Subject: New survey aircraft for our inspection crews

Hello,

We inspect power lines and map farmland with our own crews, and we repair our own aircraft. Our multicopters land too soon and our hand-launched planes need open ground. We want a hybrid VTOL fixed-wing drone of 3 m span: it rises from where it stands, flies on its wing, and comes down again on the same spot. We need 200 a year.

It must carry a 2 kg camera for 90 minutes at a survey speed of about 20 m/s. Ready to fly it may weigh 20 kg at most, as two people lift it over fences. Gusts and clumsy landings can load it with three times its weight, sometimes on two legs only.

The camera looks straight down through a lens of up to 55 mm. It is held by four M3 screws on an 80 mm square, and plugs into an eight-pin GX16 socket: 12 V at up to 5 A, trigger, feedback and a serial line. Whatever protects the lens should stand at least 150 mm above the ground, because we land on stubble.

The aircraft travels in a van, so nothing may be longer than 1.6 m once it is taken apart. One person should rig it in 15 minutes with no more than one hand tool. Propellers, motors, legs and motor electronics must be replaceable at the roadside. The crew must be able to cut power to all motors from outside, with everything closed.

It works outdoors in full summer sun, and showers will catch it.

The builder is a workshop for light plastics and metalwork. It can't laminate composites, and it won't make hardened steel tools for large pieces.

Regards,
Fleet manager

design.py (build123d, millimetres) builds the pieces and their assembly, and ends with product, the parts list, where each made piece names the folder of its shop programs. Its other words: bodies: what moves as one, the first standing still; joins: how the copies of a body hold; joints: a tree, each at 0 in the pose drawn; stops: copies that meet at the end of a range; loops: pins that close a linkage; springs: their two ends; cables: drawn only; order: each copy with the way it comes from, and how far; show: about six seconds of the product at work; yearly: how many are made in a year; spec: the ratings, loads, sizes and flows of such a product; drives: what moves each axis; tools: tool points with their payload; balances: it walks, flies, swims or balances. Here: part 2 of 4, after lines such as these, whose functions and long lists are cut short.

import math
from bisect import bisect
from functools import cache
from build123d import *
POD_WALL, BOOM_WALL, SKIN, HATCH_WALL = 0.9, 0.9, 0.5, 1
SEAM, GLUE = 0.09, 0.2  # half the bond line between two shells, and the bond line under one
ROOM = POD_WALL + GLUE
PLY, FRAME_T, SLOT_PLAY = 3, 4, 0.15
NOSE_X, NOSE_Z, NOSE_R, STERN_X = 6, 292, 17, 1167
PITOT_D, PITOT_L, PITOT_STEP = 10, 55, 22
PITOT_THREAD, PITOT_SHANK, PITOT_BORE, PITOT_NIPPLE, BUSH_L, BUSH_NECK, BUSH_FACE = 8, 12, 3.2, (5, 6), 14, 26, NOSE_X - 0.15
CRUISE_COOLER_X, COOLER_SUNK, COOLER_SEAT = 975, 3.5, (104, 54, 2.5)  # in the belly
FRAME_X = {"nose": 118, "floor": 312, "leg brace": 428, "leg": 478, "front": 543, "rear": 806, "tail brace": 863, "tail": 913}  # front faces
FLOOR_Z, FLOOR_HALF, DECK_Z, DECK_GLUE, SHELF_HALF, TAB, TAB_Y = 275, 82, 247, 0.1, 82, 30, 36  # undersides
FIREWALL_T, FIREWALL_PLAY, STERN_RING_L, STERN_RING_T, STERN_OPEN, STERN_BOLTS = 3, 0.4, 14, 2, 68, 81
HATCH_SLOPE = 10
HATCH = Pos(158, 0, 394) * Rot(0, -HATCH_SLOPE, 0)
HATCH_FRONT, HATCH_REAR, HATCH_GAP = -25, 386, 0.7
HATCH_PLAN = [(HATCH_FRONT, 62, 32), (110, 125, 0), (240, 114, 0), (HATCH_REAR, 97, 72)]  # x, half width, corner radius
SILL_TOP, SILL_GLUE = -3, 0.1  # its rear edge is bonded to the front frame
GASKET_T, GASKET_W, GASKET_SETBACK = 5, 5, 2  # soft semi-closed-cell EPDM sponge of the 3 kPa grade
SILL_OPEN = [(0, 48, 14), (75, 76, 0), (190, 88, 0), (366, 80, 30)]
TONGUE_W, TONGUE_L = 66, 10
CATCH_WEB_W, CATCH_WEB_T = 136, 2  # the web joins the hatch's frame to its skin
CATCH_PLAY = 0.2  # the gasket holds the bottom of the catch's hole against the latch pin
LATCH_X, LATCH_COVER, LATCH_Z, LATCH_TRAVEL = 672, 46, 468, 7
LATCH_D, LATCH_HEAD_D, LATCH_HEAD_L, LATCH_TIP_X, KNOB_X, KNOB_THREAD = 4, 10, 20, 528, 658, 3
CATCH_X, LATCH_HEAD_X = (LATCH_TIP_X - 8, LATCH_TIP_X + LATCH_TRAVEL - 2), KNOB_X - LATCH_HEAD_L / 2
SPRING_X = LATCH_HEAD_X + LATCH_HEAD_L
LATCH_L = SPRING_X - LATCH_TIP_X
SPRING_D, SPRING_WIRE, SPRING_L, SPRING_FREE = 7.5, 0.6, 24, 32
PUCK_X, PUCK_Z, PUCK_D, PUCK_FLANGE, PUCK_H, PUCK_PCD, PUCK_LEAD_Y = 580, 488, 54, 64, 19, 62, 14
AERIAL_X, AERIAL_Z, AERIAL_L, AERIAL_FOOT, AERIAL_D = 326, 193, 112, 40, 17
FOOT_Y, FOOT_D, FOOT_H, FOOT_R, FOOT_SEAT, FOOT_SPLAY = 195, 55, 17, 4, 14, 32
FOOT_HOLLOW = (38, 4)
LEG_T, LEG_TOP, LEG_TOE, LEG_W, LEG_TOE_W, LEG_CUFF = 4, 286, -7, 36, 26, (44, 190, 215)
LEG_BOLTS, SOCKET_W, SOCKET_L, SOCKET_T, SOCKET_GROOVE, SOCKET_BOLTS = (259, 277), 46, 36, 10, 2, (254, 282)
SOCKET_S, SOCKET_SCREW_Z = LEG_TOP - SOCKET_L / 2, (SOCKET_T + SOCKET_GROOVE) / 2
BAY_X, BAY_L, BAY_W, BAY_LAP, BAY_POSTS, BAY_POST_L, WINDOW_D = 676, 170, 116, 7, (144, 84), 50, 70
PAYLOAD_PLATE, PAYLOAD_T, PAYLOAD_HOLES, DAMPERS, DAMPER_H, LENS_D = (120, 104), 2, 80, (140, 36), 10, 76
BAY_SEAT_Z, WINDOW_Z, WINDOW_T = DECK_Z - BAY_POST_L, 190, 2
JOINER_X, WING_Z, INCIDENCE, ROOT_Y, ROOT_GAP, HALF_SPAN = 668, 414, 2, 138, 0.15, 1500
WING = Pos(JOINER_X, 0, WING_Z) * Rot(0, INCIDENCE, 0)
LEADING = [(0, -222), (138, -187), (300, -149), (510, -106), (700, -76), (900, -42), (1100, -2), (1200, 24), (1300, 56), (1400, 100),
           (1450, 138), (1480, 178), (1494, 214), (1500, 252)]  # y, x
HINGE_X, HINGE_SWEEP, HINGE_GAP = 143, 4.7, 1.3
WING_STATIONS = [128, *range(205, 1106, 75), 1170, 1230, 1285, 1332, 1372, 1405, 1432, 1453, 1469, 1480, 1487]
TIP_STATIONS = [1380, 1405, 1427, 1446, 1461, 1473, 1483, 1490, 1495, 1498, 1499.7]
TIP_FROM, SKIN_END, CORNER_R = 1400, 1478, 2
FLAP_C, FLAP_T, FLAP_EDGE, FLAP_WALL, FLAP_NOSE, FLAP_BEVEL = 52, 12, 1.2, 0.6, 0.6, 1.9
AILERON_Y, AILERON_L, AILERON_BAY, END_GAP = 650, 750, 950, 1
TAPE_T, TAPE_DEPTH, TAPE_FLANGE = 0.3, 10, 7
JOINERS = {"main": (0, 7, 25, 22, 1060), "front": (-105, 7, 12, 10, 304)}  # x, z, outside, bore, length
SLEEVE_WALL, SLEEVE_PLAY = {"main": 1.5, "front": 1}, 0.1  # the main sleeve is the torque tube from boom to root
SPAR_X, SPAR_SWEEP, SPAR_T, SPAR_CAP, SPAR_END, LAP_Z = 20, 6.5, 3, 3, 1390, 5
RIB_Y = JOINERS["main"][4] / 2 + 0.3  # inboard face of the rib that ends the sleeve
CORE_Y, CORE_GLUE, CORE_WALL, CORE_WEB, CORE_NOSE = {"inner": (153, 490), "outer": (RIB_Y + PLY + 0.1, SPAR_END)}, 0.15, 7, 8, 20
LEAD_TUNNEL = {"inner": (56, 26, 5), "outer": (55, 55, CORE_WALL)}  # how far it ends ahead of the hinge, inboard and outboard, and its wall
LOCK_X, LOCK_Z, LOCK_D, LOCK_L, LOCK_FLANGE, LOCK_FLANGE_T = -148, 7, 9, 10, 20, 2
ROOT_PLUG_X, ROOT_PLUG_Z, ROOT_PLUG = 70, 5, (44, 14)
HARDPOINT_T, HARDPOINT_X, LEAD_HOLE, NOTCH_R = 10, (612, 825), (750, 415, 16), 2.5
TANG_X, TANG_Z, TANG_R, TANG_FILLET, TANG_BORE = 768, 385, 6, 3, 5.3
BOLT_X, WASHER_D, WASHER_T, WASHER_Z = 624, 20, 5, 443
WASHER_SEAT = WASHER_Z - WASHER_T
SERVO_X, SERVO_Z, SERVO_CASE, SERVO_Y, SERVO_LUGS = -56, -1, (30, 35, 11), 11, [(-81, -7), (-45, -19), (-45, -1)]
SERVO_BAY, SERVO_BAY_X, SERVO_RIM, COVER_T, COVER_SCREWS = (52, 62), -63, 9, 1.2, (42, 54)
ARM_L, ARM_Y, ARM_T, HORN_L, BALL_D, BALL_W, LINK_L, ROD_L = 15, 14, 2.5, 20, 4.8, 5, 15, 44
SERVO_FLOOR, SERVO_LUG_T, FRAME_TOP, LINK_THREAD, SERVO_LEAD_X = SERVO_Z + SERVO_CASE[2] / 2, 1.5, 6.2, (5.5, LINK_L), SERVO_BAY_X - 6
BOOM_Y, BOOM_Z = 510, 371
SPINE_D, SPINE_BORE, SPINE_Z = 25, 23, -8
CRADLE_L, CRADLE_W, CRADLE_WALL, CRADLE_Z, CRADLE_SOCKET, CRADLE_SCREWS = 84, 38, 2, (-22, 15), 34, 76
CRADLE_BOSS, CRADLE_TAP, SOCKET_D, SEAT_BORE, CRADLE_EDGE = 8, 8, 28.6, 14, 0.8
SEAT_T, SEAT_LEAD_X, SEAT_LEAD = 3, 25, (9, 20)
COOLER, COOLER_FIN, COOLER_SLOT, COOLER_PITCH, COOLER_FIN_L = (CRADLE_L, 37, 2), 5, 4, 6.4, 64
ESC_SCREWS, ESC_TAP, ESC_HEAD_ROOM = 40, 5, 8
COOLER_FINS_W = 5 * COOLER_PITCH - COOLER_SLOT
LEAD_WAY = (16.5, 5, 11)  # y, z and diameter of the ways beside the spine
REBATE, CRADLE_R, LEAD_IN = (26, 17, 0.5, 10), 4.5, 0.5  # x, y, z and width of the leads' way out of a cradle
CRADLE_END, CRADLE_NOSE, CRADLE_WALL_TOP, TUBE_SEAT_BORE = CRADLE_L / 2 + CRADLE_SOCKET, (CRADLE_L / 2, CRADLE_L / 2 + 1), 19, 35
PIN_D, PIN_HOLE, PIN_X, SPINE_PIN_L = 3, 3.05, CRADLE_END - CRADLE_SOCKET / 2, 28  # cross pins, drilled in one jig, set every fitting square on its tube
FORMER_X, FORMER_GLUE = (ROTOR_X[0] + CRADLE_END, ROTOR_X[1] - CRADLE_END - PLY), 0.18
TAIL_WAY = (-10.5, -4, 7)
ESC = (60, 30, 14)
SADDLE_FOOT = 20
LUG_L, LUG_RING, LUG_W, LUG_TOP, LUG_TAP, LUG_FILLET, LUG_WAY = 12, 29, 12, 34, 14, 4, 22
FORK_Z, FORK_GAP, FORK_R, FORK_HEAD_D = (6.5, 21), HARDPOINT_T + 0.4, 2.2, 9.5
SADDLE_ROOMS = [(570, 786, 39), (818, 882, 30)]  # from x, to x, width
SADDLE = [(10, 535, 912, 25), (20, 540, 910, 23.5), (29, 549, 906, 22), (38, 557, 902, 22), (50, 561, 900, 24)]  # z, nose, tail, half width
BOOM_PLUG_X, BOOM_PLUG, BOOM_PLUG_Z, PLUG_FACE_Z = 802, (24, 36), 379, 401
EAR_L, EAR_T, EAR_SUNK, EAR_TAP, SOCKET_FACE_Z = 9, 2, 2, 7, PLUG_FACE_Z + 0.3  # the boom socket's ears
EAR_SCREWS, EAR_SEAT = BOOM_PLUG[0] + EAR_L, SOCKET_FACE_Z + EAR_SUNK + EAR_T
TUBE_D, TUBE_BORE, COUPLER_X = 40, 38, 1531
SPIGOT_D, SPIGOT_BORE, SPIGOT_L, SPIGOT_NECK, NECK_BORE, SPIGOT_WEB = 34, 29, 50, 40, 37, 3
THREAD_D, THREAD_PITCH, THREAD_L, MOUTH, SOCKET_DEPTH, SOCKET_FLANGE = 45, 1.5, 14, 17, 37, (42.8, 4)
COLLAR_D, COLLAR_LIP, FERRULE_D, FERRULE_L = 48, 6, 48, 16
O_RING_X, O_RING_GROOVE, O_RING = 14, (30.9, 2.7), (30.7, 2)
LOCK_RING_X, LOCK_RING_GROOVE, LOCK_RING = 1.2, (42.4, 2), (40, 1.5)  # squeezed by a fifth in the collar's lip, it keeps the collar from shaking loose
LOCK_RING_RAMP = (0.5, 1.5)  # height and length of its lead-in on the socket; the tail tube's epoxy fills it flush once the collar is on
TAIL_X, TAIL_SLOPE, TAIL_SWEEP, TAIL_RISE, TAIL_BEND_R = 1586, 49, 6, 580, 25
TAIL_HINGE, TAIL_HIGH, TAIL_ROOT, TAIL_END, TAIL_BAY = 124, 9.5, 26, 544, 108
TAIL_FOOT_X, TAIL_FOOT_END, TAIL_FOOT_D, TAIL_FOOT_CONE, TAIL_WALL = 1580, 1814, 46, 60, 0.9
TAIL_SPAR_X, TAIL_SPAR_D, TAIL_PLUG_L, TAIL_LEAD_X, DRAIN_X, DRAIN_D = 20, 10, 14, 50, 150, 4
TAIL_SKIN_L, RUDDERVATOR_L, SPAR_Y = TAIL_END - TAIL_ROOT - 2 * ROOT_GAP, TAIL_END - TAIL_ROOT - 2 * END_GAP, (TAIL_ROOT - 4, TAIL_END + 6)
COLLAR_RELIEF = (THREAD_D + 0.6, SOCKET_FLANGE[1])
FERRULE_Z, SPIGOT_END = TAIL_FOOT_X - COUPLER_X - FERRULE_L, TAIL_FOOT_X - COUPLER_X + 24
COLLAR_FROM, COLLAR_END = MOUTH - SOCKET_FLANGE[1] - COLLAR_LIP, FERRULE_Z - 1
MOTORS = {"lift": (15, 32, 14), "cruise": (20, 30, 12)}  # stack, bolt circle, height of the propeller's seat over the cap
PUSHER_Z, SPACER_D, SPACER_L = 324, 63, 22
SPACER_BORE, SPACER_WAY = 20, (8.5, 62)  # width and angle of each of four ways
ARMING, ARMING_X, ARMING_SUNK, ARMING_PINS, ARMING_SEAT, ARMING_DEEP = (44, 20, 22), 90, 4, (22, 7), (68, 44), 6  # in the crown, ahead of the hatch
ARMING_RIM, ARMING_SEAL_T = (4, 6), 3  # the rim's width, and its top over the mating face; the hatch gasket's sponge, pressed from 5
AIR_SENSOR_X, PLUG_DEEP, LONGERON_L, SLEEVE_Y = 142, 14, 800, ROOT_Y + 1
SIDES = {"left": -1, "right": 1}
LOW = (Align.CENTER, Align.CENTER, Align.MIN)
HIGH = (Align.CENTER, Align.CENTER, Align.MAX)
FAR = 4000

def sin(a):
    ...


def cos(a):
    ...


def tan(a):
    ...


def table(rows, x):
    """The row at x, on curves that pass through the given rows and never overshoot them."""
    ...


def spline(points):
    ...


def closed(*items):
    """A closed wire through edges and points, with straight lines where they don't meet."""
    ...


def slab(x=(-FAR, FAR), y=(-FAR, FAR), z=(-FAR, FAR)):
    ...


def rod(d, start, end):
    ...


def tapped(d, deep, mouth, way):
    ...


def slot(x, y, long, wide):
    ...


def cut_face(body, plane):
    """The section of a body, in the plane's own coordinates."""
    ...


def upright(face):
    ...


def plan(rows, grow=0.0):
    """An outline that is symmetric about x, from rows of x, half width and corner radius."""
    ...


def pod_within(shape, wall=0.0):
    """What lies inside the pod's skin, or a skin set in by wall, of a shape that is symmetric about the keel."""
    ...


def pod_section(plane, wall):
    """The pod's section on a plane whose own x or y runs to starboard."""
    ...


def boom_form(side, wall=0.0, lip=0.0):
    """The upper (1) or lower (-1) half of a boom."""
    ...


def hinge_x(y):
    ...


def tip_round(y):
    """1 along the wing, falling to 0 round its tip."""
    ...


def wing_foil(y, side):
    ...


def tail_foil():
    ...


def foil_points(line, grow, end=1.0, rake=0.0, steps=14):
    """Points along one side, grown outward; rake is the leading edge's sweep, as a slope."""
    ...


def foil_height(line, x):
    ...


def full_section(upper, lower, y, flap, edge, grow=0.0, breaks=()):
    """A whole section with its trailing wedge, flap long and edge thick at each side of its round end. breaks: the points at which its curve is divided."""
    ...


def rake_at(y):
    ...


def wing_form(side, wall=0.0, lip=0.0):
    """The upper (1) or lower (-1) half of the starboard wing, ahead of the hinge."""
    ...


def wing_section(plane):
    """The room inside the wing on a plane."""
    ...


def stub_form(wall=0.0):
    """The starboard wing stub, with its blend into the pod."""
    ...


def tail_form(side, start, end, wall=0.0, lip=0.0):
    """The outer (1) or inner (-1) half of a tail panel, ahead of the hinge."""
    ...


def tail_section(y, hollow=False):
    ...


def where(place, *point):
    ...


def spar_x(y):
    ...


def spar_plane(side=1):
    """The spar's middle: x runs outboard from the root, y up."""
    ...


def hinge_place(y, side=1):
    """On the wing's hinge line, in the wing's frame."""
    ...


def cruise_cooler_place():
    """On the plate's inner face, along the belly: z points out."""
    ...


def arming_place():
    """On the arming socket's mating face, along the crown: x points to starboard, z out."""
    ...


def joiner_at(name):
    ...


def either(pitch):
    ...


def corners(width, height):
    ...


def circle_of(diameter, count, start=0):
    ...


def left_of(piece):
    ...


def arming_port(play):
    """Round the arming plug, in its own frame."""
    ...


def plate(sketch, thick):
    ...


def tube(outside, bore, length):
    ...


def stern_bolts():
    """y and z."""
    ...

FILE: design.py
def make_firewall():
    with BuildSketch() as sketch:
        add(pod_section(Plane.YZ.offset(STERN_X), POD_WALL + FIREWALL_PLAY))
        with Locations(stern_bolts()):
            Circle(1.7, mode=Mode.SUBTRACT)
        with Locations((0, PUSHER_Z)):
            Circle(SPACER_BORE / 2, mode=Mode.SUBTRACT)
            with Locations(circle_of(MOTORS["cruise"][1], 4, 45)):
                Circle(2.25, mode=Mode.SUBTRACT)
            with Locations((0, -SEAT_LEAD_X)):
                SlotOverall(*SEAT_LEAD[::-1], mode=Mode.SUBTRACT)
    return plate(sketch.sketch, FIREWALL_T)


def make_motor_spacer():
    with BuildPart() as part:
        with BuildSketch():
            RegularPolygon(SPACER_D / 2, 8, major_radius=False, rotation=22.5)
            fillet(vertices(), 6)
            wide, angle = SPACER_WAY
            for k in range(4):
                SlotArc(Edge.make_circle(SEAT_LEAD_X, Plane.XY, 90 * k - angle / 2, 90 * k + angle / 2), wide, mode=Mode.SUBTRACT)
        extrude(amount=SPACER_L)
        Hole(SPACER_BORE / 2)
        with Locations(circle_of(MOTORS["cruise"][1], 4, 45)):
            Hole(2.25)
    return part.part


def make_payload_plate():
    """Hangs under the deck, and comes out through the belly with its camera."""
    with BuildSketch() as sketch:
        RectangleRounded(*PAYLOAD_PLATE, 16)
        RectangleRounded(DAMPERS[0] + 16, DAMPERS[1] + 16, 8)
        Circle(LENS_D / 2, mode=Mode.SUBTRACT)
        for d, places in ((3.4, corners(PAYLOAD_HOLES, PAYLOAD_HOLES)), (4.5, corners(*DAMPERS))):
            with Locations(places):
                Circle(d / 2, mode=Mode.SUBTRACT)
    return plate(sketch.sketch, PAYLOAD_T)


def make_belly_cover():
    prism = lambda grow, top: extrude(Pos(BAY_X, 0, 150) * RectangleRounded(BAY_L + 2 * grow, BAY_W + 2 * grow, 14 + grow), top - 150)
    lid = pod_within(prism(BAY_LAP, 220), -1.6) - pod_within(prism(BAY_LAP + 5, 230))
    with BuildPart() as part:
        add(lid)
        for x, y in corners(*BAY_POSTS):
            add(pod_within(rod(11, (BAY_X + x, abs(y), 150), (BAY_X + x, abs(y), BAY_SEAT_Z)), -0.8) & slab(y=(0, math.copysign(FAR, y))))
        with Locations((BAY_X, 0, WINDOW_Z - 3)):
            Cylinder(WINDOW_D / 2 + 3, 8, align=LOW)
            Cylinder(WINDOW_D / 2 - 3, 40, mode=Mode.SUBTRACT)
        with Locations((BAY_X, 0, WINDOW_Z)):
            Cylinder(WINDOW_D / 2 + 0.3, 10, align=LOW, mode=Mode.SUBTRACT)
        with Locations([(BAY_X + x, y, BAY_SEAT_Z - PLY) for x, y in corners(*BAY_POSTS)]):
            Cylinder(3.4, 20, align=HIGH, mode=Mode.SUBTRACT)
            Cylinder(1.7, 20, mode=Mode.SUBTRACT)
    return part.part


def make_window():
    return plate(Circle(WINDOW_D / 2), WINDOW_T)


def make_sill():
    rear = (FRAME_X["front"] - SILL_GLUE - where(HATCH, 0, 0, SILL_TOP - PLY).X) / cos(HATCH_SLOPE)
    with BuildSketch() as sketch:
        add((pod_section(Plane(HATCH * Pos(0, 0, SILL_TOP)), ROOM) & slab(x=(HATCH_FRONT - 6, rear))).face())
        add(plan(SILL_OPEN), mode=Mode.SUBTRACT)
    return plate(sketch.sketch, PLY)


def make_gasket():
    with BuildSketch() as sketch:
        add(plan(SILL_OPEN, GASKET_SETBACK + GASKET_W))
        add(plan(SILL_OPEN, GASKET_SETBACK), mode=Mode.SUBTRACT)
    return plate(sketch.sketch, GASKET_T)


def make_hatch_frame():
    with BuildSketch() as sketch:
        add((pod_section(Plane(HATCH * Pos(0, 0, PLY)), HATCH_WALL + GLUE) & plan(HATCH_PLAN, -3)).face())
        add(plan(SILL_OPEN, -2) & slab(x=(SILL_OPEN[0][0] + 2 * TONGUE_L, SILL_OPEN[-1][0] - 8)), mode=Mode.SUBTRACT)
    return plate(sketch.sketch, PLY)


def make_hatch_tongue():
    under = SILL_TOP - PLY  # the gasket holds it up against the sill
    with BuildPart() as part:
        with BuildSketch(Plane.XZ):
            Polygon((2, 0), (2, under), (-2, under), (-TONGUE_L, under - 1.5), (-TONGUE_L, under - 3), (7, under - 3), (16, -2), (16, 0), align=None)
        extrude(amount=TONGUE_W / 2, both=True)
    return part.part


def make_hatch_catch():
    web = slab((CATCH_X[0], CATCH_X[0] + CATCH_WEB_T), (-CATCH_WEB_W / 2, CATCH_WEB_W / 2), (LATCH_Z - 20, FAR))
    with BuildPart() as part:
        add(slab(CATCH_X, (-12, 12), (LATCH_Z - 20, LATCH_Z + 5)))
        add(pod_within(web, HATCH_WALL + GLUE))
        add(HATCH * slab(z=(-FAR, PLY)), mode=Mode.SUBTRACT)
        add(rod(LATCH_D + 2 * CATCH_PLAY, *((x, 0, LATCH_Z + CATCH_PLAY) for x in CATCH_X)), mode=Mode.SUBTRACT)
    return part.part


def make_latch_housing():
    prism = lambda size, low: extrude(Pos(LATCH_X, 0, low) * RectangleRounded(size, size, 5), 40)
    flange = pod_within(prism(LATCH_COVER + 14, LATCH_Z), ROOM) - pod_within(prism(LATCH_COVER + 20, LATCH_Z - 5), ROOM + 1.5)
    cover = pod_within(prism(LATCH_COVER, LATCH_Z)) - pod_within(prism(LATCH_COVER + 20, LATCH_Z - 5), ROOM + 1)
    with BuildPart() as part:
        add(cover + flange)
        add(pod_within(slab((LATCH_HEAD_X - 1, SPRING_X + SPRING_L + 3), (-8, 8), (LATCH_Z - 7.5, LATCH_Z + 30)), ROOM + 0.5))
        add(rod(LATCH_HEAD_D + 0.5, (LATCH_HEAD_X - 20, 0, LATCH_Z), (SPRING_X + SPRING_L, 0, LATCH_Z)), mode=Mode.SUBTRACT)
        with BuildSketch(Plane.XY.offset(LATCH_Z)):
            with Locations((KNOB_X + LATCH_TRAVEL / 2, 0)):
                RectangleRounded(LATCH_TRAVEL + KNOB_THREAD, KNOB_THREAD + 0.5, 1)
        extrude(amount=30, mode=Mode.SUBTRACT)
    return part.part


def turned(*profile):
    """A round piece along z from its profile: radius, z."""
    with BuildPart() as part:
        with BuildSketch(Plane.XZ):
            Polygon(*profile, align=None)
        revolve(axis=Axis.Z)
    return part.part


def make_latch_pin():
    with BuildPart() as part:
        Cylinder(LATCH_D / 2, LATCH_L, align=LOW)
        chamfer(part.edges().filter_by(GeomType.CIRCLE), 0.5)
    return part.part


def make_latch_slider():
    with BuildPart() as part:
        Cylinder(LATCH_HEAD_D / 2, LATCH_HEAD_L, align=LOW)
        chamfer(part.edges().filter_by(GeomType.CIRCLE), 0.4)
        Hole(LATCH_D / 2 + 0.025)
        add(rod(KNOB_THREAD, (0, 0, LATCH_HEAD_L / 2), (-LATCH_HEAD_D, 0, LATCH_HEAD_L / 2)), mode=Mode.SUBTRACT)
    return part.part


def make_latch_spring():
    return tube(SPRING_D, SPRING_D - 2 * SPRING_WIRE, SPRING_L)


def make_puck_seat():
    blend = turned((0, PUCK_Z), (PUCK_FLANGE / 2 + 3.5, PUCK_Z), (PUCK_FLANGE / 2 + 9, PUCK_Z - 12), (0, PUCK_Z - 12))
    with BuildPart() as part:
        add(Pos(PUCK_X, 0, 0) * blend)
        add(pod_within(slab((PUCK_X - 50, PUCK_X + 50), (-50, 50), (PUCK_Z - 20, PUCK_Z + 10)), -GLUE), mode=Mode.SUBTRACT)
        with Locations((PUCK_X, 0, PUCK_Z)):
            with Locations(puck_screws()):
                Hole(2)
            with Locations((0, PUCK_LEAD_Y)):
                Hole(5)
    return part.part


def puck_screws():
    return circle_of(PUCK_PCD, 3)


def make_aerial_seat():
    with BuildPart() as part:
        with Locations((AERIAL_X, 0, AERIAL_Z)):
            Cone(AERIAL_FOOT / 2 + 1, AERIAL_FOOT / 2 + 5, 12, align=LOW)
            Cylinder(5, 40, mode=Mode.SUBTRACT)
        add(pod_within(slab((AERIAL_X - 40, AERIAL_X + 40), (-40, 40), (AERIAL_Z - 10, AERIAL_Z + 20)), -GLUE), mode=Mode.SUBTRACT)
    return part.part


def make_arming_seat():
    """Bonded under both shells, which it joins where it interrupts their seam strip. Its rim stands above them, so that water runs past."""
    (wide, high), (rim, top), at = ARMING_SEAT, ARMING_RIM, arming_place()
    with BuildPart() as part:
        add(at.inverse() * pod_within(at * slab((-wide / 2, wide / 2), (-high / 2, high / 2), (-ARMING_DEEP, 10)), POD_WALL + DECK_GLUE))
        extrude(Pos(0, 0, -ARMING_DEEP) * arming_port(rim), ARMING_DEEP + top)
        extrude(Pos(0, 0, -ARMING_DEEP - 1) * arming_port(0.2), 30, mode=Mode.SUBTRACT)
    return part.part


def make_arming_seal():
    """Bonded round the arming plug, which presses it on the seat's rim."""
    with BuildSketch() as sketch:
        add(arming_port(ARMING_RIM[0]))
        add(arming_port(0.1), mode=Mode.SUBTRACT)
    return plate(sketch.sketch, ARMING_SEAL_T)


def make_cooler_seat():
    """Bonded into the belly. The cruise controller comes out through it, on its plate, whose fins stand in the airstream."""
    (long, wide, thick), at = COOLER_SEAT, cruise_cooler_place()
    with BuildPart() as part:
        add(at.inverse() * pod_within(at * slab((-long / 2, long / 2), (-wide / 2, wide / 2), (-thick, 10)), POD_WALL + DECK_GLUE))
        with Locations(either(CRADLE_SCREWS)):
            Cylinder(4.5, 7, align=HIGH)
            Cylinder(2, 20, mode=Mode.SUBTRACT)
        with BuildSketch():
            RectangleRounded(COOLER[0] + 1, COOLER[1] + 1, 5.5)
        extrude(amount=10, mode=Mode.SUBTRACT)
        with BuildSketch():
            RectangleRounded(ESC[0] + 4, ESC[1] + 3, 3)
        extrude(amount=-10, mode=Mode.SUBTRACT)
    return part.part


def make_nose_bush():
    with BuildPart() as part:
        with BuildSketch(Plane.XZ):
            with BuildLine():
                dome = RadiusArc((PITOT_D / 2 + 1, 0), (NOSE_R - 0.4, BUSH_FACE - 0.4), -30)
                Polyline(dome @ 1, (NOSE_R - 0.4, BUSH_FACE), (BUSH_NECK / 2, BUSH_FACE), (BUSH_NECK / 2, BUSH_L - 0.5), (BUSH_NECK / 2 - 0.5, BUSH_L),
                         (PITOT_THREAD / 2, BUSH_L), (PITOT_THREAD / 2, 0), dome @ 0)
            make_face()
        revolve(axis=Axis.Z)
    return part.part


def pitot_profile():
    """Radius and z, from the tip aft."""
    r, thread = PITOT_D / 2, PITOT_THREAD / 2
    return [(PITOT_BORE / 2 + 0.8, -PITOT_L), (r - 1.2, -PITOT_L + 2), (r - 0.5, -PITOT_L + 5), (r - 0.5, -PITOT_STEP), (r, -PITOT_STEP + 0.5), (r, 0), (thread - 1, 0),
            (thread - 1, 2.5), (thread, 2.5), (thread, PITOT_SHANK - 1), (thread - 1, PITOT_SHANK), (PITOT_NIPPLE[0] / 2, PITOT_SHANK), (PITOT_NIPPLE[0] / 2, PITOT_SHANK + PITOT_NIPPLE[1])]


def make_pitot():
    profile = pitot_profile()
    return turned((PITOT_BORE / 2, profile[0][1]), *profile, (PITOT_BORE / 2, profile[-1][1]))


def make_leg():
    wide, low, high = LEG_CUFF
    rows = [(LEG_TOE, LEG_TOE_W), (FOOT_H, LEG_TOE_W), (low - 30, LEG_W), (low, wide), (high, wide), (high, LEG_W), (LEG_TOP, LEG_W)]
    with BuildSketch() as sketch:
        Polygon([(w / 2, s) for s, w in rows] + [(-w / 2, s) for s, w in rows[::-1]], align=None)
        fillet(sketch.vertices().group_by(Axis.Y)[0] + sketch.vertices().group_by(Axis.Y)[-1], 3)
        with Locations([(0, s) for s in LEG_BOLTS]):
            Circle(2.75, mode=Mode.SUBTRACT)
    return plate(sketch.sketch, LEG_T)


def make_leg_socket():
    with BuildPart() as part:
        Box(SOCKET_W, SOCKET_L, SOCKET_T, align=LOW)
        Box(LEG_W + 0.4, SOCKET_L, SOCKET_GROOVE, align=LOW, mode=Mode.SUBTRACT)
        with Locations([(0, s - SOCKET_S) for s in LEG_BOLTS]):
            Hole(2.5)
        for s in SOCKET_BOLTS:
            for side in (-1, 1):
                add(rod(4, (side * SOCKET_W / 2, s - SOCKET_S, SOCKET_SCREW_Z), (side * (SOCKET_W / 2 - 11), s - SOCKET_S, SOCKET_SCREW_Z)), mode=Mode.SUBTRACT)
                add(rod(3.3, (side * SOCKET_W / 2, s - SOCKET_S, SOCKET_SCREW_Z), (side * (SOCKET_W / 2 - 13.5), s - SOCKET_S, SOCKET_SCREW_Z)), mode=Mode.SUBTRACT)
    return part.part


def make_foot():
    d, deep = FOOT_HOLLOW
    with BuildPart() as part:
        Cylinder(FOOT_D / 2, FOOT_H, align=LOW)
        fillet(part.edges().filter_by(GeomType.CIRCLE), FOOT_R)
        Cone(d / 2, d / 2 - deep, deep, align=LOW, mode=Mode.SUBTRACT)
        with Locations(Pos(0, 0, FOOT_SEAT) * Rot(-FOOT_SPLAY, 0, 0) * Pos(0, 0, LEG_TOE)):
            Box(LEG_TOE_W, LEG_T, FOOT_H, align=LOW, mode=Mode.SUBTRACT)
    return part.part


# ---------------------------------------------------------------- wing

def sleeve_d(name):
    return JOINERS[name][2] + 2 * SLEEVE_WALL[name]


def rib_outline(y, nose=7):
    """The room in the wing at y, clear of the seams at its nose and rear web."""
    room = wing_section(Plane.XZ.offset(-y))
    box = room.bounding_box()
    return (room & slab(x=(box.min.X + nose, box.max.X - 2))).face()


def rib_window(y, start, end):
    """A lightening hole between two places along the chord."""
    upper, lower = wing_foil(y, 1), wing_foil(y, -1)
    top, bottom = (min(foil_height(line, x) for x in (start, end)) - 5.5 for line in (upper, lower))
    return slot((start + end) / 2, (top - bottom) / 2, end - start, top + bottom)


def root_rib_sketch(outline, lock_d, front_d):
    with BuildSketch() as sketch:
        add(outline)
        for (x, z), d in ((JOINERS["main"][:2], sleeve_d("main") + SLOT_PLAY), (JOINERS["front"][:2], front_d + SLOT_PLAY), ((LOCK_X, LOCK_Z), lock_d)):
            with Locations((x, z)):
                Circle(d / 2, mode=Mode.SUBTRACT)
        with Locations((ROOT_PLUG_X, ROOT_PLUG_Z)):
            Rectangle(ROOT_PLUG[0] + 0.4, ROOT_PLUG[1] + 0.4, mode=Mode.SUBTRACT)
    return sketch.sketch


def make_stub_rib():
    room = upright(cut_face(WING.inverse() * stub_form(ROOM), Plane.XZ.offset(-ROOT_Y)))
    outline = (room & slab(x=(room.bounding_box().min.X + 2, hinge_x(ROOT_Y) + 20))).face()
    with BuildSketch() as sketch:
        add(root_rib_sketch(outline, 5.5, JOINERS["front"][2]))
        add(rib_window(ROOT_Y, JOINERS["front"][0] + 22, -28), mode=Mode.SUBTRACT)
    return plate(sketch.sketch, FRAME_T)


def make_root_rib():
    """The pod hangs on the front joiner, so the rib is solid from there to the main sleeve."""
    return plate(root_rib_sketch(rib_outline(ROOT_Y + ROOT_GAP + FRAME_T, 3), LOCK_D + SLOT_PLAY, sleeve_d("front")), FRAME_T)


def lap_width(thick, other):
    """Of the slot that takes a piece of that thickness, where spar and rib cross."""
    return thick / cos(SPAR_SWEEP) + other * tan(SPAR_SWEEP) + SLOT_PLAY


def make_sleeve_rib():
    y = RIB_Y
    lead, spar, hinge = table(LEADING, y)[0], spar_x(y + PLY / 2), hinge_x(y)
    with BuildSketch() as sketch:
        add(rib_outline(y + PLY))
        with Locations((spar, LAP_Z)):
            Rectangle(lap_width(SPAR_T, PLY), 40, align=(Align.CENTER, Align.MIN), mode=Mode.SUBTRACT)
        with Locations((spar, cap_top(y) + SLOT_PLAY)):
            Rectangle(lap_width(SPAR_T, PLY), 40, align=(Align.CENTER, Align.MAX), mode=Mode.SUBTRACT)
        add(rib_window(y, lead + 28, -22), mode=Mode.SUBTRACT)
        add(rib_window(y, spar + 10, hinge - 32), mode=Mode.SUBTRACT)
    return plate(sketch.sketch, PLY)


def tunnel(span, edges, wall):
    """A way through a core, which leaves wall under each skin. edges(y) gives its front and its back."""
    sections = []
    for k in range(7):
        y = span[0] - 1 + (span[1] - span[0] + 2) * k / 6
        front, back = edges(y)
        xs = [front + (back - front) * n / 3 for n in range(4)]
        sections.append(closed(*[(x, y, side * (foil_height(wing_foil(y, side), x) - wall)) for side in (1, -1) for x in xs[::side]]))
    return Solid.make_loft(sections)


def core_section(upper, lower, y, rake=0.0):
    """What the two skins leave between them, less the bond line."""
    wall, sides = SKIN + CORE_GLUE, []
    for line, side in ((upper, 1), (lower, -1)):
        points = foil_points(line, -wall, 1 - CORNER_R / (line(1).X - line(0).X), rake)
        sides.append([Vector(p.X, y, side * p.Z) for p in (*points, Vector(line(1).X - wall, 0, points[-1].Z - CORNER_R + wall))])
    above, below = sides
    return closed(spline(above[-2::-1]), spline(below[:-1]), below[-1], above[-1])


@cache
def core_form():
    return Solid.make_loft([core_section(wing_foil(y, 1), wing_foil(y, -1), y, rake_at(y)) for y in WING_STATIONS])


def core_blank(bay, side):
    """Ahead of the spar (-1) or behind it (1)."""
    return core_form() & slab(y=CORE_Y[bay]) & spar_plane().location * slab(z=(side * (SPAR_T / 2 + CORE_GLUE), side * FAR))


@cache
def front_core(bay):
    def cell(y, k):
        nose, back = table(LEADING, y)[0] + CORE_NOSE, (-sleeve_d("main") / 2 if bay == "inner" else spar_x(y)) - CORE_WEB
        wide = (back - nose - CORE_WEB) / 2
        return nose + k * (wide + CORE_WEB), nose + k * (wide + CORE_WEB) + wide
    x, z = JOINERS["main"][:2]
    with BuildPart() as part:
        add(core_blank(bay, -1))
        for k in range(2):
            add(tunnel(CORE_Y[bay], lambda y: cell(y, k), CORE_WALL), mode=Mode.SUBTRACT)
        if bay == "inner":
            add(rod(sleeve_d("main") + 2 * CORE_GLUE, (x, 0, z), (x, BOOM_Y, z)), mode=Mode.SUBTRACT)
    return part.part


@cache
def rear_core(bay):
    (start, end), (inboard, outboard, wall) = CORE_Y[bay], LEAD_TUNNEL[bay]
    edges = lambda y: (spar_x(y) + CORE_WEB, hinge_x(y) - inboard - (outboard - inboard) * (y - start) / (end - start))
    with BuildPart() as part:
        add(core_blank(bay, 1))
        add(tunnel((start, min(end, AILERON_BAY)), edges, wall), mode=Mode.SUBTRACT)
        if bay == "outer":
            extrude(hinge_place(AILERON_BAY) * Pos(0, 0, FRAME_TOP + CORE_GLUE) * servo_room(), -30, mode=Mode.SUBTRACT)
    return part.part


def spar_run(y):
    return (y - ROOT_Y) / cos(SPAR_SWEEP)


@cache
def spar_room():
    start = spar_run(ROOT_Y + ROOT_GAP + FRAME_T) + SPAR_T / 2 * tan(SPAR_SWEEP) + 0.03
    return (wing_section(spar_plane().offset(SPAR_T / 2)) & slab(x=(start, spar_run(SPAR_END)))).face()


def spar_layer(low, high):
    """What lies at least low over the lower skin and high under the upper one."""
    return (Pos(0, low) * spar_room() & Pos(0, -high) * spar_room()).face()


def cap_top(y):
    """The upper face of the lower cap."""
    return SKIN + GLUE + SPAR_CAP - foil_height(wing_foil(y, -1), spar_x(y) + SPAR_T / 2)


def spar_cap(side):
    """The carbon rod along the upper (1) or lower (-1) edge of the web; it runs unbroken past every rib."""
    return plate((spar_room() - Pos(0, -side * SPAR_CAP) * spar_room()).face(), SPAR_T)


def make_spar():
    with BuildSketch() as sketch:
        add(spar_layer(SPAR_CAP, SPAR_CAP))
        for y, thick in ((RIB_Y + PLY / 2, PLY), (BOOM_Y, HARDPOINT_T)):
            with Locations((spar_run(y), LAP_Z)):
                Rectangle(lap_width(thick, SPAR_T), 40, align=(Align.CENTER, Align.MAX), mode=Mode.SUBTRACT)
    return plate(sketch.sketch, SPAR_T)


def hardpoint_outline():
    """In x and z of the aircraft, so that bolt and tang stand upright."""
    to_body = Pos(JOINER_X, WING_Z) * Rot(0, 0, -INCIDENCE)
    y, (start, end) = BOOM_Y + HARDPOINT_T / 2, HARDPOINT_X
    sides = []
    for side in (1, -1):
        xs = [start + (end - start) * k / 6 - JOINER_X for k in range(7)]
        points = [where(to_body, x, side * (foil_height(wing_foil(y, side), x) - SKIN - GLUE)) for x in xs]
        points[0].X, points[-1].X = start, end
        sides += [Edge.make_three_point_arc(*p[::side]) for p in (points[:3], points[2:5], points[4:])[::side]]
    with BuildSketch() as sketch:
        add(upright(Face(closed(*sides))))
        with Locations((TANG_X, (TANG_Z + WING_Z) / 2)):
            SlotCenterToCenter(WING_Z - TANG_Z, 2 * TANG_R, rotation=90)
        fillet([v for v in vertices() if abs(abs(v.X - TANG_X) - TANG_R) < 0.01 and TANG_Z + 1 < v.Y < WING_Z], TANG_FILLET)
    return sketch.sketch.face(), to_body

def socket_notch():
    with BuildSketch() as sketch:
        with Locations((BOOM_PLUG_X, SOCKET_FACE_Z + PLUG_DEEP + 1)):
            RectangleRounded(BOOM_PLUG[0] + 2, 30, NOTCH_R, align=(Align.CENTER, Align.MAX))
    return sketch.sketch


def hardpoint_sketch():
    outline, to_body = hardpoint_outline()
    with BuildSketch() as sketch:
        add(outline)
        with Locations((BOLT_X + WASHER_D / 2 + 3, WASHER_SEAT)):
            RectangleRounded(60, 20, NOTCH_R, align=(Align.MAX, Align.MIN), mode=Mode.SUBTRACT)
        with Locations((BOLT_X + LUG_L / 2 + 2 * NOTCH_R, BOOM_Z + LUG_TOP)):
            RectangleRounded(60, 20, NOTCH_R, align=(Align.MAX, Align.MAX), mode=Mode.SUBTRACT)
        with Locations((TANG_X + TANG_R, EAR_SEAT)):
            RectangleRounded(60, 20, TANG_FILLET, align=(Align.MIN, Align.MAX), mode=Mode.SUBTRACT)
        add(socket_notch(), mode=Mode.SUBTRACT)
        for z, edge in ((LAP_Z, Align.MIN), (cap_top(BOOM_Y) + SLOT_PLAY, Align.MAX)):
            with Locations(to_body * Pos(spar_x(BOOM_Y), z)):
                RectangleRounded(lap_width(SPAR_T, HARDPOINT_T) + 4.5, 40, NOTCH_R, align=(Align.CENTER, edge), mode=Mode.SUBTRACT)
    return sketch.sketch


def hardpoint_holes():
    """x, z, diameter: the sleeve, two lightening holes, and the aileron's lead."""
    sleeve = joiner_at("main")
    return [(sleeve.X, sleeve.Z, sleeve_d("main") + 0.1), (sleeve.X - 27, sleeve.Z - 1, 20), (sleeve.X + 35, sleeve.Z - 1, 30), LEAD_HOLE]


def make_hardpoint():
    with BuildPart() as part:
        extrude(hardpoint_sketch(), HARDPOINT_T, dir=(0, 0, 1))
        for x, z, d in hardpoint_holes():
            with Locations((x, z)):
                Hole(d / 2)
        with Locations((TANG_X, TANG_Z)):
            Hole(TANG_BORE / 2)
        add(rod(6.6, (BOLT_X, WING_Z - 30, HARDPOINT_T / 2), (BOLT_X, WING_Z + 40, HARDPOINT_T / 2)), mode=Mode.SUBTRACT)
        for x, _ in either(EAR_SCREWS):
            add(tapped(3, EAR_TAP, (BOOM_PLUG_X + x, EAR_SEAT, HARDPOINT_T / 2), (0, 1, 0)), mode=Mode.SUBTRACT)
    return part.part


def make_boom_washer():
    return turned((3.3, 0), (WASHER_D / 2, 0), (WASHER_D / 2, WASHER_T - 1), (WASHER_D / 2 - 1, WASHER_T), (6.75, WASHER_T), (3.3, WASHER_T - 3.45))


def make_root_lock():
    return turned((2.5, 0), (LOCK_D / 2 - 0.4, 0), (LOCK_D / 2, 0.4), (LOCK_D / 2, FRAME_T - 0.2), (LOCK_FLANGE / 2, FRAME_T - 0.2), (LOCK_FLANGE / 2, FRAME_T - 0.2 + LOCK_FLANGE_T),
                  (LOCK_D / 2, FRAME_T - 0.2 + LOCK_FLANGE_T), (LOCK_D / 2, LOCK_L), (2.5, LOCK_L))


def flap_half_height(x):
    return FLAP_T / 2 - (FLAP_T - FLAP_EDGE) / 2 * (x + HINGE_GAP) / (FLAP_C + HINGE_GAP)


def flap_profile(hinged):
    """The trailing wedge about its hinge, in x and z: outline and hollows."""
    h = flap_half_height
    mirrored = lambda half: [(round(x, 2), round(z, 2)) for x, z in half + [(x, -z) for x, z in half[::-1]]]
    front = [(TAPE_DEPTH, 0.25), (FLAP_NOSE, 0.25), (FLAP_NOSE, 1.1), (FLAP_BEVEL, h(FLAP_BEVEL))] if hinged else [(-HINGE_GAP + 0.15, h(-HINGE_GAP))]
    cell = lambda a, b: mirrored([(a, h(a) - FLAP_WALL), (b, h(b) - FLAP_WALL)])
    if hinged:
        nose = [(2.6, 1.1), (TAPE_DEPTH, 1.1), (TAPE_DEPTH, round(h(TAPE_DEPTH) - FLAP_WALL, 2)), (2.6, round(h(2.6) - FLAP_WALL, 2))]
        hollows = [nose, [(x, -z) for x, z in nose]]
    else:
        hollows = [cell(-0.3, TAPE_DEPTH)]
    return mirrored(front + [(FLAP_C, FLAP_EDGE / 2)]), hollows + [cell(TAPE_DEPTH + FLAP_WALL, FLAP_C - 6)]


def flap(length, hinged=True):
    outline, hollows = flap_profile(hinged)
    with BuildPart() as part:
        with BuildSketch(Plane.XZ):
            Polygon(outline, align=None)
            for hollow in hollows:
                Polygon(hollow, align=None, mode=Mode.SUBTRACT)
        extrude(amount=length / 2, both=True)
    return part.part


FIXED_EDGE_L = (AILERON_Y - ROOT_Y - 2 * ROOT_GAP) / cos(HINGE_SWEEP) - END_GAP


def make_aileron():
    return flap(AILERON_L)


def make_ruddervator():
    return flap(RUDDERVATOR_L)


def make_fixed_edge():
    with BuildPart() as part:
        add(Pos(0, FIXED_EDGE_L / 2 - 5, 0) * flap(FIXED_EDGE_L + 10, hinged=False))
        add(Rot(0, 0, HINGE_SWEEP) * slab(y=(-FAR, 0)), mode=Mode.SUBTRACT)
    return part.part


def hinge_tape(length):
    with BuildPart() as part:
        add(slab((-HINGE_GAP + 0.08, TAPE_DEPTH - 0.5), (-length / 2, length / 2), (-TAPE_T / 2, TAPE_T / 2)))
        add(slab((-HINGE_GAP + 0.08, -HINGE_GAP + 0.08 + TAPE_T), (-length / 2, length / 2), (-TAPE_FLANGE / 2, TAPE_FLANGE / 2)))
    return part.part


@cache
def make_wing_tip_right():
    sections = []
    for y in TIP_STATIONS:
        edge = FLAP_EDGE / 2 * min(1, 2 * tip_round(y))
        sections.append(full_section(wing_foil(y, 1), wing_foil(y, -1), y, (FLAP_C + HINGE_GAP) * tip_round(y) - edge, edge))
    aileron_end = hinge_place(AILERON_Y) * Pos(0, AILERON_L + END_GAP, 0)
    with BuildPart() as part:
        add(Solid.make_loft(sections) & aileron_end * slab(y=(0, FAR)))
        add(aileron_end * slab(x=(-FAR, -HINGE_GAP + 0.12)) & slab(y=(0, SKIN_END + 0.12)), mode=Mode.SUBTRACT)
    return part.part


def make_wing_tip_left():
    return left_of(make_wing_tip_right())


# ---------------------------------------------------------------- servo bays

def bay_skin(kind, x):
    """How far under the chord the skin's outside lies, x from the hinge."""
    if kind == "tail":
        return foil_height(tail_foil(), TAIL_HINGE + x)
    y = AILERON_BAY - x * sin(HINGE_SWEEP)
    return foil_height(wing_foil(y, -1), hinge_x(AILERON_BAY) + x * cos(HINGE_SWEEP))


def under_skin(kind, depth):
    """All that lies outside the skin, and depth into it."""
    points = [(x, -50, depth - bay_skin(kind, x)) for x in (SERVO_BAY_X - 32, SERVO_BAY_X, SERVO_BAY_X + 32)]
    section = closed(Edge.make_three_point_arc(*points), (points[2][0], -50, -40), (points[0][0], -50, -40))
    return Solid.extrude(Face(section), (0, 100, 0))


def cover_screws(kind):
    """Where the heads bear."""
    return [(SERVO_BAY_X + x, y, -bay_skin(kind, SERVO_BAY_X + x) - 0.4) for x, y in corners(*COVER_SCREWS)]


def servo_room():
    """What a core leaves free round a servo's frame."""
    with BuildSketch() as sketch:
        with Locations((SERVO_BAY_X, 0)):
            RectangleRounded(*(v + SERVO_RIM + 2 * CORE_GLUE for v in SERVO_BAY), 6)
    return sketch.sketch


def servo_frame(kind):
    with BuildPart() as part:
        with BuildSketch(Plane.XY.offset(FRAME_TOP)):
            with Locations((SERVO_BAY_X, 0)):
                RectangleRounded(SERVO_BAY[0] + SERVO_RIM, SERVO_BAY[1] + SERVO_RIM, 6)
        extrude(amount=-20)
        add(under_skin(kind, 2 * COVER_T), mode=Mode.INTERSECT)
        with Locations((SERVO_BAY_X, 0, FRAME_TOP)):
            Box(SERVO_BAY[0] + 0.4, SERVO_BAY[1] + 5, 20, align=HIGH)
        add(under_skin(kind, SKIN + GLUE), mode=Mode.SUBTRACT)
        add(under_skin(kind, COVER_T) & Pos(SERVO_BAY_X, 0) * slab(*((-v / 2, v / 2) for v in SERVO_BAY)), mode=Mode.SUBTRACT)
        with BuildSketch(Plane.XY.offset(SERVO_FLOOR)):
            with Locations((SERVO_BAY_X, 0)):
                RectangleRounded(SERVO_BAY[0] - 4, SERVO_BAY[1] + 2, 3)
                with Locations(corners(*COVER_SCREWS)):
                    Rectangle(6, 6, mode=Mode.SUBTRACT)
                with Locations(corners(COVER_SCREWS[0] + 4, COVER_SCREWS[1] + 6)):
                    Rectangle(10, 6, mode=Mode.SUBTRACT)
        extrude(amount=-20, mode=Mode.SUBTRACT)
        with Locations([(x, y, SERVO_Z + SERVO_LUG_T) for x, y in SERVO_LUGS]):
            Box(5.4, 6, FRAME_TOP - SERVO_Z - SERVO_LUG_T, align=LOW)
        with Locations([(x, y, 0) for x, y in SERVO_LUGS] + [(x, y, 0) for x, y, _ in cover_screws(kind)]):
            Cylinder(0.9, 40, mode=Mode.SUBTRACT)
        add(rod(7, (SERVO_LEAD_X, -60, SERVO_Z), (SERVO_LEAD_X, 60, SERVO_Z)), mode=Mode.SUBTRACT)
    return part.part


def servo_cover(kind):
    with BuildPart() as part:
        with BuildSketch():
            with Locations((SERVO_BAY_X, 0)):
                RectangleRounded(SERVO_BAY[0] - 0.8, SERVO_BAY[1] - 0.8, 4.6)
            with Locations((SERVO_X, ARM_Y + 2.5)):
                RectangleRounded(30, 13, 2, mode=Mode.SUBTRACT)
        extrude(amount=-20)
        add(under_skin(kind, COVER_T), mode=Mode.INTERSECT)
        add(under_skin(kind, 0), mode=Mode.SUBTRACT)
        with Locations(cover_screws(kind)):
            Cylinder(2.6, 0.9, align=LOW)
            Cylinder(1.25, 10, mode=Mode.SUBTRACT)
    return part.part


def make_wing_servo_frame():
    return servo_frame("wing")


def make_tail_servo_frame():
    return servo_frame("tail")


def make_wing_servo_cover():
    return servo_cover("wing")


def make_tail_servo_cover():
    return servo_cover("tail")


def make_horn():
    under = lambda x, gap: (x, -flap_half_height(x) - gap)
    with BuildPart() as part:
        with BuildSketch(Plane.XZ):
            Polygon(under(4, 0.03), under(30, 0.03), under(30, 1.5), under(4, 1.5), align=None)
        extrude(amount=7, both=True)
        with BuildSketch(Plane.XZ):
            Polygon(under(4, 1), under(27, 1), (2, -HORN_L - 2.5), (-3, -HORN_L + 1), align=None)
            with Locations((0, -HORN_L)):
                Circle(3.6)
                Circle(1.1, mode=Mode.SUBTRACT)
        extrude(amount=ARM_T / 2, both=True)
    return part.part


def make_pushrod():
    with BuildPart() as part:
        Cylinder(1, ROD_L, align=LOW)
        chamfer(part.edges().filter_by(GeomType.CIRCLE), 0.25)
    return part.part


# ---------------------------------------------------------------- boom

def boom_room(x):
    """The room inside the boom at x, in y and z."""
    upper, lower = (upright(cut_face(boom_form(side, BOOM_WALL + FORMER_GLUE), Plane.YZ.offset(x))) for side in (1, -1))
    return (upper + lower).face()


def former(station):
    room = (boom_room(FORMER_X[station]) & boom_room(FORMER_X[station] + PLY)).face()
    half = room.bounding_box().max.X - 1.5
    with BuildSketch() as sketch:
        add((room & slab(x=(-half, half))).face())
        with Locations((0, SPINE_Z)):
            Circle((SPINE_D + SLOT_PLAY) / 2, mode=Mode.SUBTRACT)
        with Locations((-LEAD_WAY[0], LEAD_WAY[1]), (LEAD_WAY[0], LEAD_WAY[1])):
            Circle(LEAD_WAY[2] / 2, mode=Mode.SUBTRACT)
    return plate(sketch.sketch, PLY)


def make_front_former():
    return former(0)


def make_rear_former():
    return former(1)


def cradle_room():
    """The controller's room, with a boss at each end for the cooling plate's screws."""
    with BuildSketch() as sketch:
        Rectangle(CRADLE_L - 2 * CRADLE_WALL, CRADLE_W - 2 * CRADLE_WALL)
        with Locations(either(CRADLE_SCREWS)):
            Circle(CRADLE_BOSS / 2, mode=Mode.SUBTRACT)
        fillet([v for v in vertices() if abs(v.Y) > 1], CRADLE_R)
    return sketch.sketch


def cross_pin(x, z):
    return rod(PIN_HOLE, (x, -50, z), (x, 50, z))


def cradle(station):
    """The lift motor is screwed on its roof and the controller lies inside. The spine's socket points to +x at the front motor, to -x at the rear one."""
    toward, (bottom, top), bore = (1, -1)[station], CRADLE_Z, SPINE_D / 2 + 0.05
    on_axis = lambda x, z, way: Plane((x, 0, z), z_dir=(way, 0, 0)).location
    with BuildPart() as part:
        add(slab((-toward * CRADLE_NOSE[station], toward * CRADLE_L / 2), (-CRADLE_W / 2, CRADLE_W / 2), CRADLE_Z))
        chamfer(part.edges().filter_by(Axis.X).group_by(Axis.Z)[0], CRADLE_EDGE)
        add(rod(SOCKET_D, (0, 0, SPINE_Z), (toward * CRADLE_END, 0, SPINE_Z)) & slab(z=CRADLE_Z))
        if station:
            r, inner, reach = TUBE_BORE / 2 - 0.1, TUBE_SEAT_BORE / 2, CRADLE_END - CRADLE_NOSE[1]
            add(slab((CRADLE_L / 2 - CRADLE_WALL, CRADLE_NOSE[1]), (-CRADLE_W / 2, CRADLE_W / 2), (top, CRADLE_WALL_TOP)))
            add(on_axis(CRADLE_NOSE[1], 0, 1) * turned((inner, 0), (r, 0), (r, reach - LEAD_IN), (r - LEAD_IN, reach), (inner, reach)))
            add([rod(TAIL_WAY[2], (0, *TAIL_WAY[:2]), (CRADLE_END, *TAIL_WAY[:2])), cross_pin(PIN_X, 0)], mode=Mode.SUBTRACT)
        add(on_axis(toward * CRADLE_END, SPINE_Z, -toward) * turned((0, 0), (bore + LEAD_IN, 0), (bore, LEAD_IN), (bore, CRADLE_SOCKET), (0, CRADLE_SOCKET)), mode=Mode.SUBTRACT)
        add(cross_pin(toward * PIN_X, SPINE_Z), mode=Mode.SUBTRACT)
        extrude(Pos(0, 0, bottom) * cradle_room(), top - bottom - SEAT_T, mode=Mode.SUBTRACT)
        add([tapped(3, CRADLE_TAP, (x, 0, bottom), (0, 0, 1)) for x, _ in either(CRADLE_SCREWS)], mode=Mode.SUBTRACT)
        with BuildSketch(Plane.XY.offset(top)):
            Circle(SEAT_BORE / 2)
            with Locations(circle_of(MOTORS["lift"][1], 4, 45)):
                Circle(2.25)
            with Locations((-toward * SEAT_LEAD_X, 0)):
                SlotOverall(*SEAT_LEAD[::-1], rotation=90)
        extrude(amount=-SEAT_T - 1, mode=Mode.SUBTRACT)
        x, y, z, wide = REBATE
        with BuildSketch(Plane.XY.offset(z)):
            with Locations([(toward * (x + CRADLE_END) / 2, side * y) for side in SIDES.values()]):
                SlotCenterToCenter(CRADLE_END - x, wide)
        extrude(amount=top, mode=Mode.SUBTRACT)
    return part.part


def make_front_cradle():
    return cradle(0)


def make_rear_cradle():
    return cradle(1)


def pinned_tube(outside, bore, start, end, pins):
    """Along z from its front end, with its cross holes along y."""
    with BuildPart() as part:
        add(tube(outside, bore, end - start))
        add([cross_pin(0, x - start) for x in pins], mode=Mode.SUBTRACT)
    return part.part


def lug_sketch(wide, top):
    """In y and z of the boom: a ring that goes right round the spine, with a post on it."""
    with BuildSketch() as sketch:
        with Locations((0, SPINE_Z)):
            Circle(LUG_RING / 2)
            Rectangle(wide, top - SPINE_Z, align=(Align.CENTER, Align.MIN))
        if wide < LUG_RING:
            fillet([v for v in vertices() if abs(abs(v.X) - wide / 2) < 0.01 and v.Y < top - 1], LUG_FILLET)
    return sketch.sketch


def fork_gap():
    with BuildSketch() as sketch:
        with Locations((0, FORK_Z[0])):
            RectangleRounded(FORK_GAP, 30, FORK_R, align=(Align.CENTER, Align.MIN))
    return sketch.sketch


def lug(sketch, *holes):
    with BuildPart() as part:
        extrude(sketch, LUG_L, dir=(0, 0, 1))
        with Locations((0, SPINE_Z)):
            Hole(SPINE_D / 2 + 0.05)
        chamfer(part.edges(Select.LAST).filter_by(GeomType.CIRCLE), LEAD_IN)
        add([rod(PIN_HOLE, (-LUG_RING, SPINE_Z, LUG_L / 2), (LUG_RING, SPINE_Z, LUG_L / 2)), *holes], mode=Mode.SUBTRACT)
    return part.part


def make_boom_lug():
    """Takes the bolt that comes down through the wing."""
    return lug(lug_sketch(LUG_W, LUG_TOP), tapped(6, LUG_TAP, (0, LUG_TOP, LUG_L / 2), (0, -1, 0)))


def make_boom_fork():
    """Takes the wing's tang. Its cross bolt and the lug's bolt share the boom's pitching moment."""
    at = lambda y: (y, TANG_Z - BOOM_Z, LUG_L / 2)
    return lug(lug_sketch(LUG_RING, FORK_Z[1]) - fork_gap(), rod(TANG_BORE, at(0), at(LUG_RING)), rod(5, at(0), at(-LUG_RING)))


def cooler_slots():
    return [(k - 1.5) * COOLER_PITCH for k in range(4)]


def make_cooling_plate():
    with BuildPart() as part:
        with BuildSketch():
            RectangleRounded(*COOLER[:2], 5)
        extrude(amount=COOLER[2])
        with BuildSketch(Plane.XY.offset(COOLER[2])):
            Rectangle(COOLER_FIN_L, COOLER_FINS_W)
            with Locations([(0, y) for y in cooler_slots()]):
                Rectangle(COOLER_FIN_L, COOLER_SLOT, mode=Mode.SUBTRACT)
        extrude(amount=COOLER_FIN)
        with Locations([(x, y, COOLER[2]) for x, y in either(ESC_SCREWS)]):
            Cylinder(ESC_HEAD_ROOM / 2, COOLER_FIN, align=LOW, mode=Mode.SUBTRACT)
        with Locations(either(CRADLE_SCREWS) + either(ESC_SCREWS)):
            Hole(1.7)
    return part.part


@cache
def make_saddle_right():
    """A hollow fairing round lug and fork, which holds the boom's plug."""
    sections = []
    for z, nose, tail, half in SADDLE:
        side = [(nose + 34, half), (tail - 90, half)]
        front = Edge.make_spline([(side[0][0], -half, z), (nose + 7, -0.7 * half, z), (nose, 0, z), (nose + 7, 0.7 * half, z), (side[0][0], half, z)],
                                 [(-1.2 * half, 0, 0), (1.2 * half, 0, 0)], parameters=[0, 1, 2, 3, 4], scale=False)
        back = Edge.make_spline([(side[1][0], half, z), (tail - 28, 0.72 * half, z), (tail, 0, z), (tail - 28, -0.72 * half, z), (side[1][0], -half, z)],
                                [(70, 0, 0), (-70, 0, 0)], parameters=[0, 1, 2, 3, 4], scale=False)
        sections.append(closed(front, back))
    wing = Pos(0, -BOOM_Y, -BOOM_Z) * WING
    behind = wing * hinge_place(BOOM_Y) * Solid.extrude(Face(closed((-8, -60, -FLAP_T / 2 - 0.9), (FLAP_C + 9, -60, -0.2), (FLAP_C + 9, -60, 20), (-8, -60, 20))), (0, 120, 0))
    with BuildPart() as part:
        add(Solid.make_loft(sections) & wing * slab(z=(-FAR, -1)) & slab(z=(SADDLE_FOOT, FAR)))
        add(boom_form(1, -GLUE), mode=Mode.SUBTRACT)
        add(wing * wing_form(-1), mode=Mode.SUBTRACT)
        add(behind, mode=Mode.SUBTRACT)
        for start, end, wide in SADDLE_ROOMS:
            extrude(slot((start + end) / 2, 0, end - start, wide), 60, dir=(0, 0, 1), mode=Mode.SUBTRACT)
        with Locations((BOOM_PLUG_X, 0, 30)):
            Box(BOOM_PLUG[0] + 0.2, BOOM_PLUG[1] + 0.2, 40, mode=Mode.SUBTRACT)
    return part.part


def make_saddle_left():
    return left_of(make_saddle_right())


# ---------------------------------------------------------------- tail coupler

def socket_profile():
    """The outside, from the front: the seat in the tail tube, the collar's slide, and the flange that the collar draws on."""
    r, (flange, thick), (rise, run) = (TUBE_BORE - 0.15) / 2, SOCKET_FLANGE, LOCK_RING_RAMP
    return [(r - 0.5, -SOCKET_DEPTH), (r, -SOCKET_DEPTH + 0.5), (r, 0), (TUBE_D / 2 - rise, 0), (TUBE_D / 2, run), (TUBE_D / 2, MOUTH - thick), (flange / 2, MOUTH - thick), (flange / 2, MOUTH)]


def make_coupler_socket():
    r = SPIGOT_D / 2  # H8
    return turned((r, -SOCKET_DEPTH), *socket_profile(), (r + 0.6, MOUTH), (r, MOUTH - 1.6))


def spigot_profile():
    r, groove, tip = (SPIGOT_D - 0.04) / 2, MOUTH - O_RING_X, MOUTH - SPIGOT_L  # f7
    t, end = THREAD_D / 2, MOUTH + THREAD_L
    return [(r - 0.8, tip), (r, tip + 2), (r, groove), (O_RING_GROOVE[0] / 2, groove), (O_RING_GROOVE[0] / 2, groove + O_RING_GROOVE[1]), (r, groove + O_RING_GROOVE[1]), (r, MOUTH),
            (t - 1, MOUTH), (t, MOUTH + 1), (t, end - 1), (t - 1, end), (SPIGOT_NECK / 2, end), (SPIGOT_NECK / 2, SPIGOT_END - 0.5), (SPIGOT_NECK / 2 - 0.5, SPIGOT_END)]


def make_coupler_spigot():
    profile = spigot_profile()
    return turned((SPIGOT_BORE / 2, profile[0][1]), *profile, (NECK_BORE / 2, SPIGOT_END), (NECK_BORE / 2, MOUTH + SPIGOT_WEB), (SPIGOT_BORE / 2, MOUTH + SPIGOT_WEB))


def make_coupler_collar():
    """Knurled. It is captive on the boom, and slides forward along the tail tube, clear of the spigot's thread."""
    r, lip, t, slide = COLLAR_D / 2, COLLAR_FROM + COLLAR_LIP, THREAD_D / 2, TUBE_D / 2 + 0.2
    groove, (floor, wide) = COLLAR_FROM + LOCK_RING_X, LOCK_RING_GROOVE
    return turned((slide, COLLAR_FROM), (r - 0.5, COLLAR_FROM), (r, COLLAR_FROM + 0.5), (r, COLLAR_END - 0.3), (r - 0.3, COLLAR_END), (t, COLLAR_END),
                  (t, lip + COLLAR_RELIEF[1]), (COLLAR_RELIEF[0] / 2, lip + COLLAR_RELIEF[1]), (COLLAR_RELIEF[0] / 2, lip), (slide, lip),
                  (slide, groove + wide), (floor / 2, groove + wide), (floor / 2, groove), (slide, groove))


def make_coupler_ferrule():
    r, bore = FERRULE_D / 2, SPIGOT_NECK / 2 + 0.05
    return turned((bore, 0), (r - 1, 0), (r, 1), (r, FERRULE_L - 1), (r - 1, FERRULE_L), (bore, FERRULE_L))


# ---------------------------------------------------------------- tail

def panel_plug(start, end):
    """What reaches into a panel's skins, from start to end, before the spar's socket is cut."""
    room = tail_form(1, start, end, SKIN + GLUE) + tail_form(-1, start, end, SKIN + GLUE)
    return room & slab(x=(4, TAIL_HINGE - 6))


def panel_ways(start, end, socket):
    """The spar's socket, and the openings for the lead and the powder."""
    ways = [rod(TAIL_SPAR_D + 0.2, (TAIL_SPAR_X, socket, 0), (TAIL_SPAR_X, end, 0))]
    return ways + [Solid.extrude(Plane.XZ.offset(-start) * slot(x, 0, 42, wide), (0, end - start, 0)) for x, wide in ((TAIL_LEAD_X, 13), (94, 10))]


@cache
def make_tail_foot_left():
    """About the boom's axis, with the panel lying along y."""
    swept = Rot(0, 0, TAIL_SWEEP)
    start, end, r = TAIL_FOOT_X - TAIL_X, TAIL_FOOT_END - TAIL_X, TAIL_FOOT_D / 2
    socket = start + SPIGOT_END - (TAIL_FOOT_X - COUPLER_X) + 0.5
    bodies = []
    for wall, front in ((0, start), (TAIL_WALL + 0.4, socket + 2)):
        with BuildPart() as body:
            with BuildSketch():
                with Locations((end - TAIL_FOOT_CONE, 0)):
                    Ellipse(TAIL_FOOT_CONE - wall, r - wall)
                add(slab(x=(-FAR, end - TAIL_FOOT_CONE), z=(-1, 0)).faces().sort_by(Axis.Z)[-1], mode=Mode.SUBTRACT)
                with Locations((front, 0)):
                    Rectangle(end - TAIL_FOOT_CONE - front, r - wall, align=(Align.MIN, Align.MIN))
                split(bisect_by=Plane.XZ, keep=Keep.BOTTOM)
            revolve(axis=Axis.X)
        bodies.append(Rot(90, 0, 0) * body.part)
    with BuildPart() as part:
        add(bodies[0])
        add(swept * Solid.extrude(Face(tail_section(-10)), (0, TAIL_ROOT + 10, 0)))
        add(swept * panel_plug(TAIL_ROOT - 1, TAIL_ROOT + TAIL_PLUG_L))
        add(bodies[1], mode=Mode.SUBTRACT)
        add(rod(SPIGOT_NECK + 0.2, (start - 9, 0, 0), (socket, 0, 0)), mode=Mode.SUBTRACT)
        add(rod(NECK_BORE, (start, 0, 0), (socket + 4, 0, 0)), mode=Mode.SUBTRACT)
        for room in panel_ways(0, TAIL_ROOT + TAIL_PLUG_L + 1, SPAR_Y[0]):
            add(swept * room, mode=Mode.SUBTRACT)
        add(Rot(-TAIL_SLOPE, 0, 0) * rod(DRAIN_D, (DRAIN_X, 0, 0), (DRAIN_X, 0, -TAIL_FOOT_D)), mode=Mode.SUBTRACT)
    return part.part


def make_tail_foot_right():
    return left_of(make_tail_foot_left())
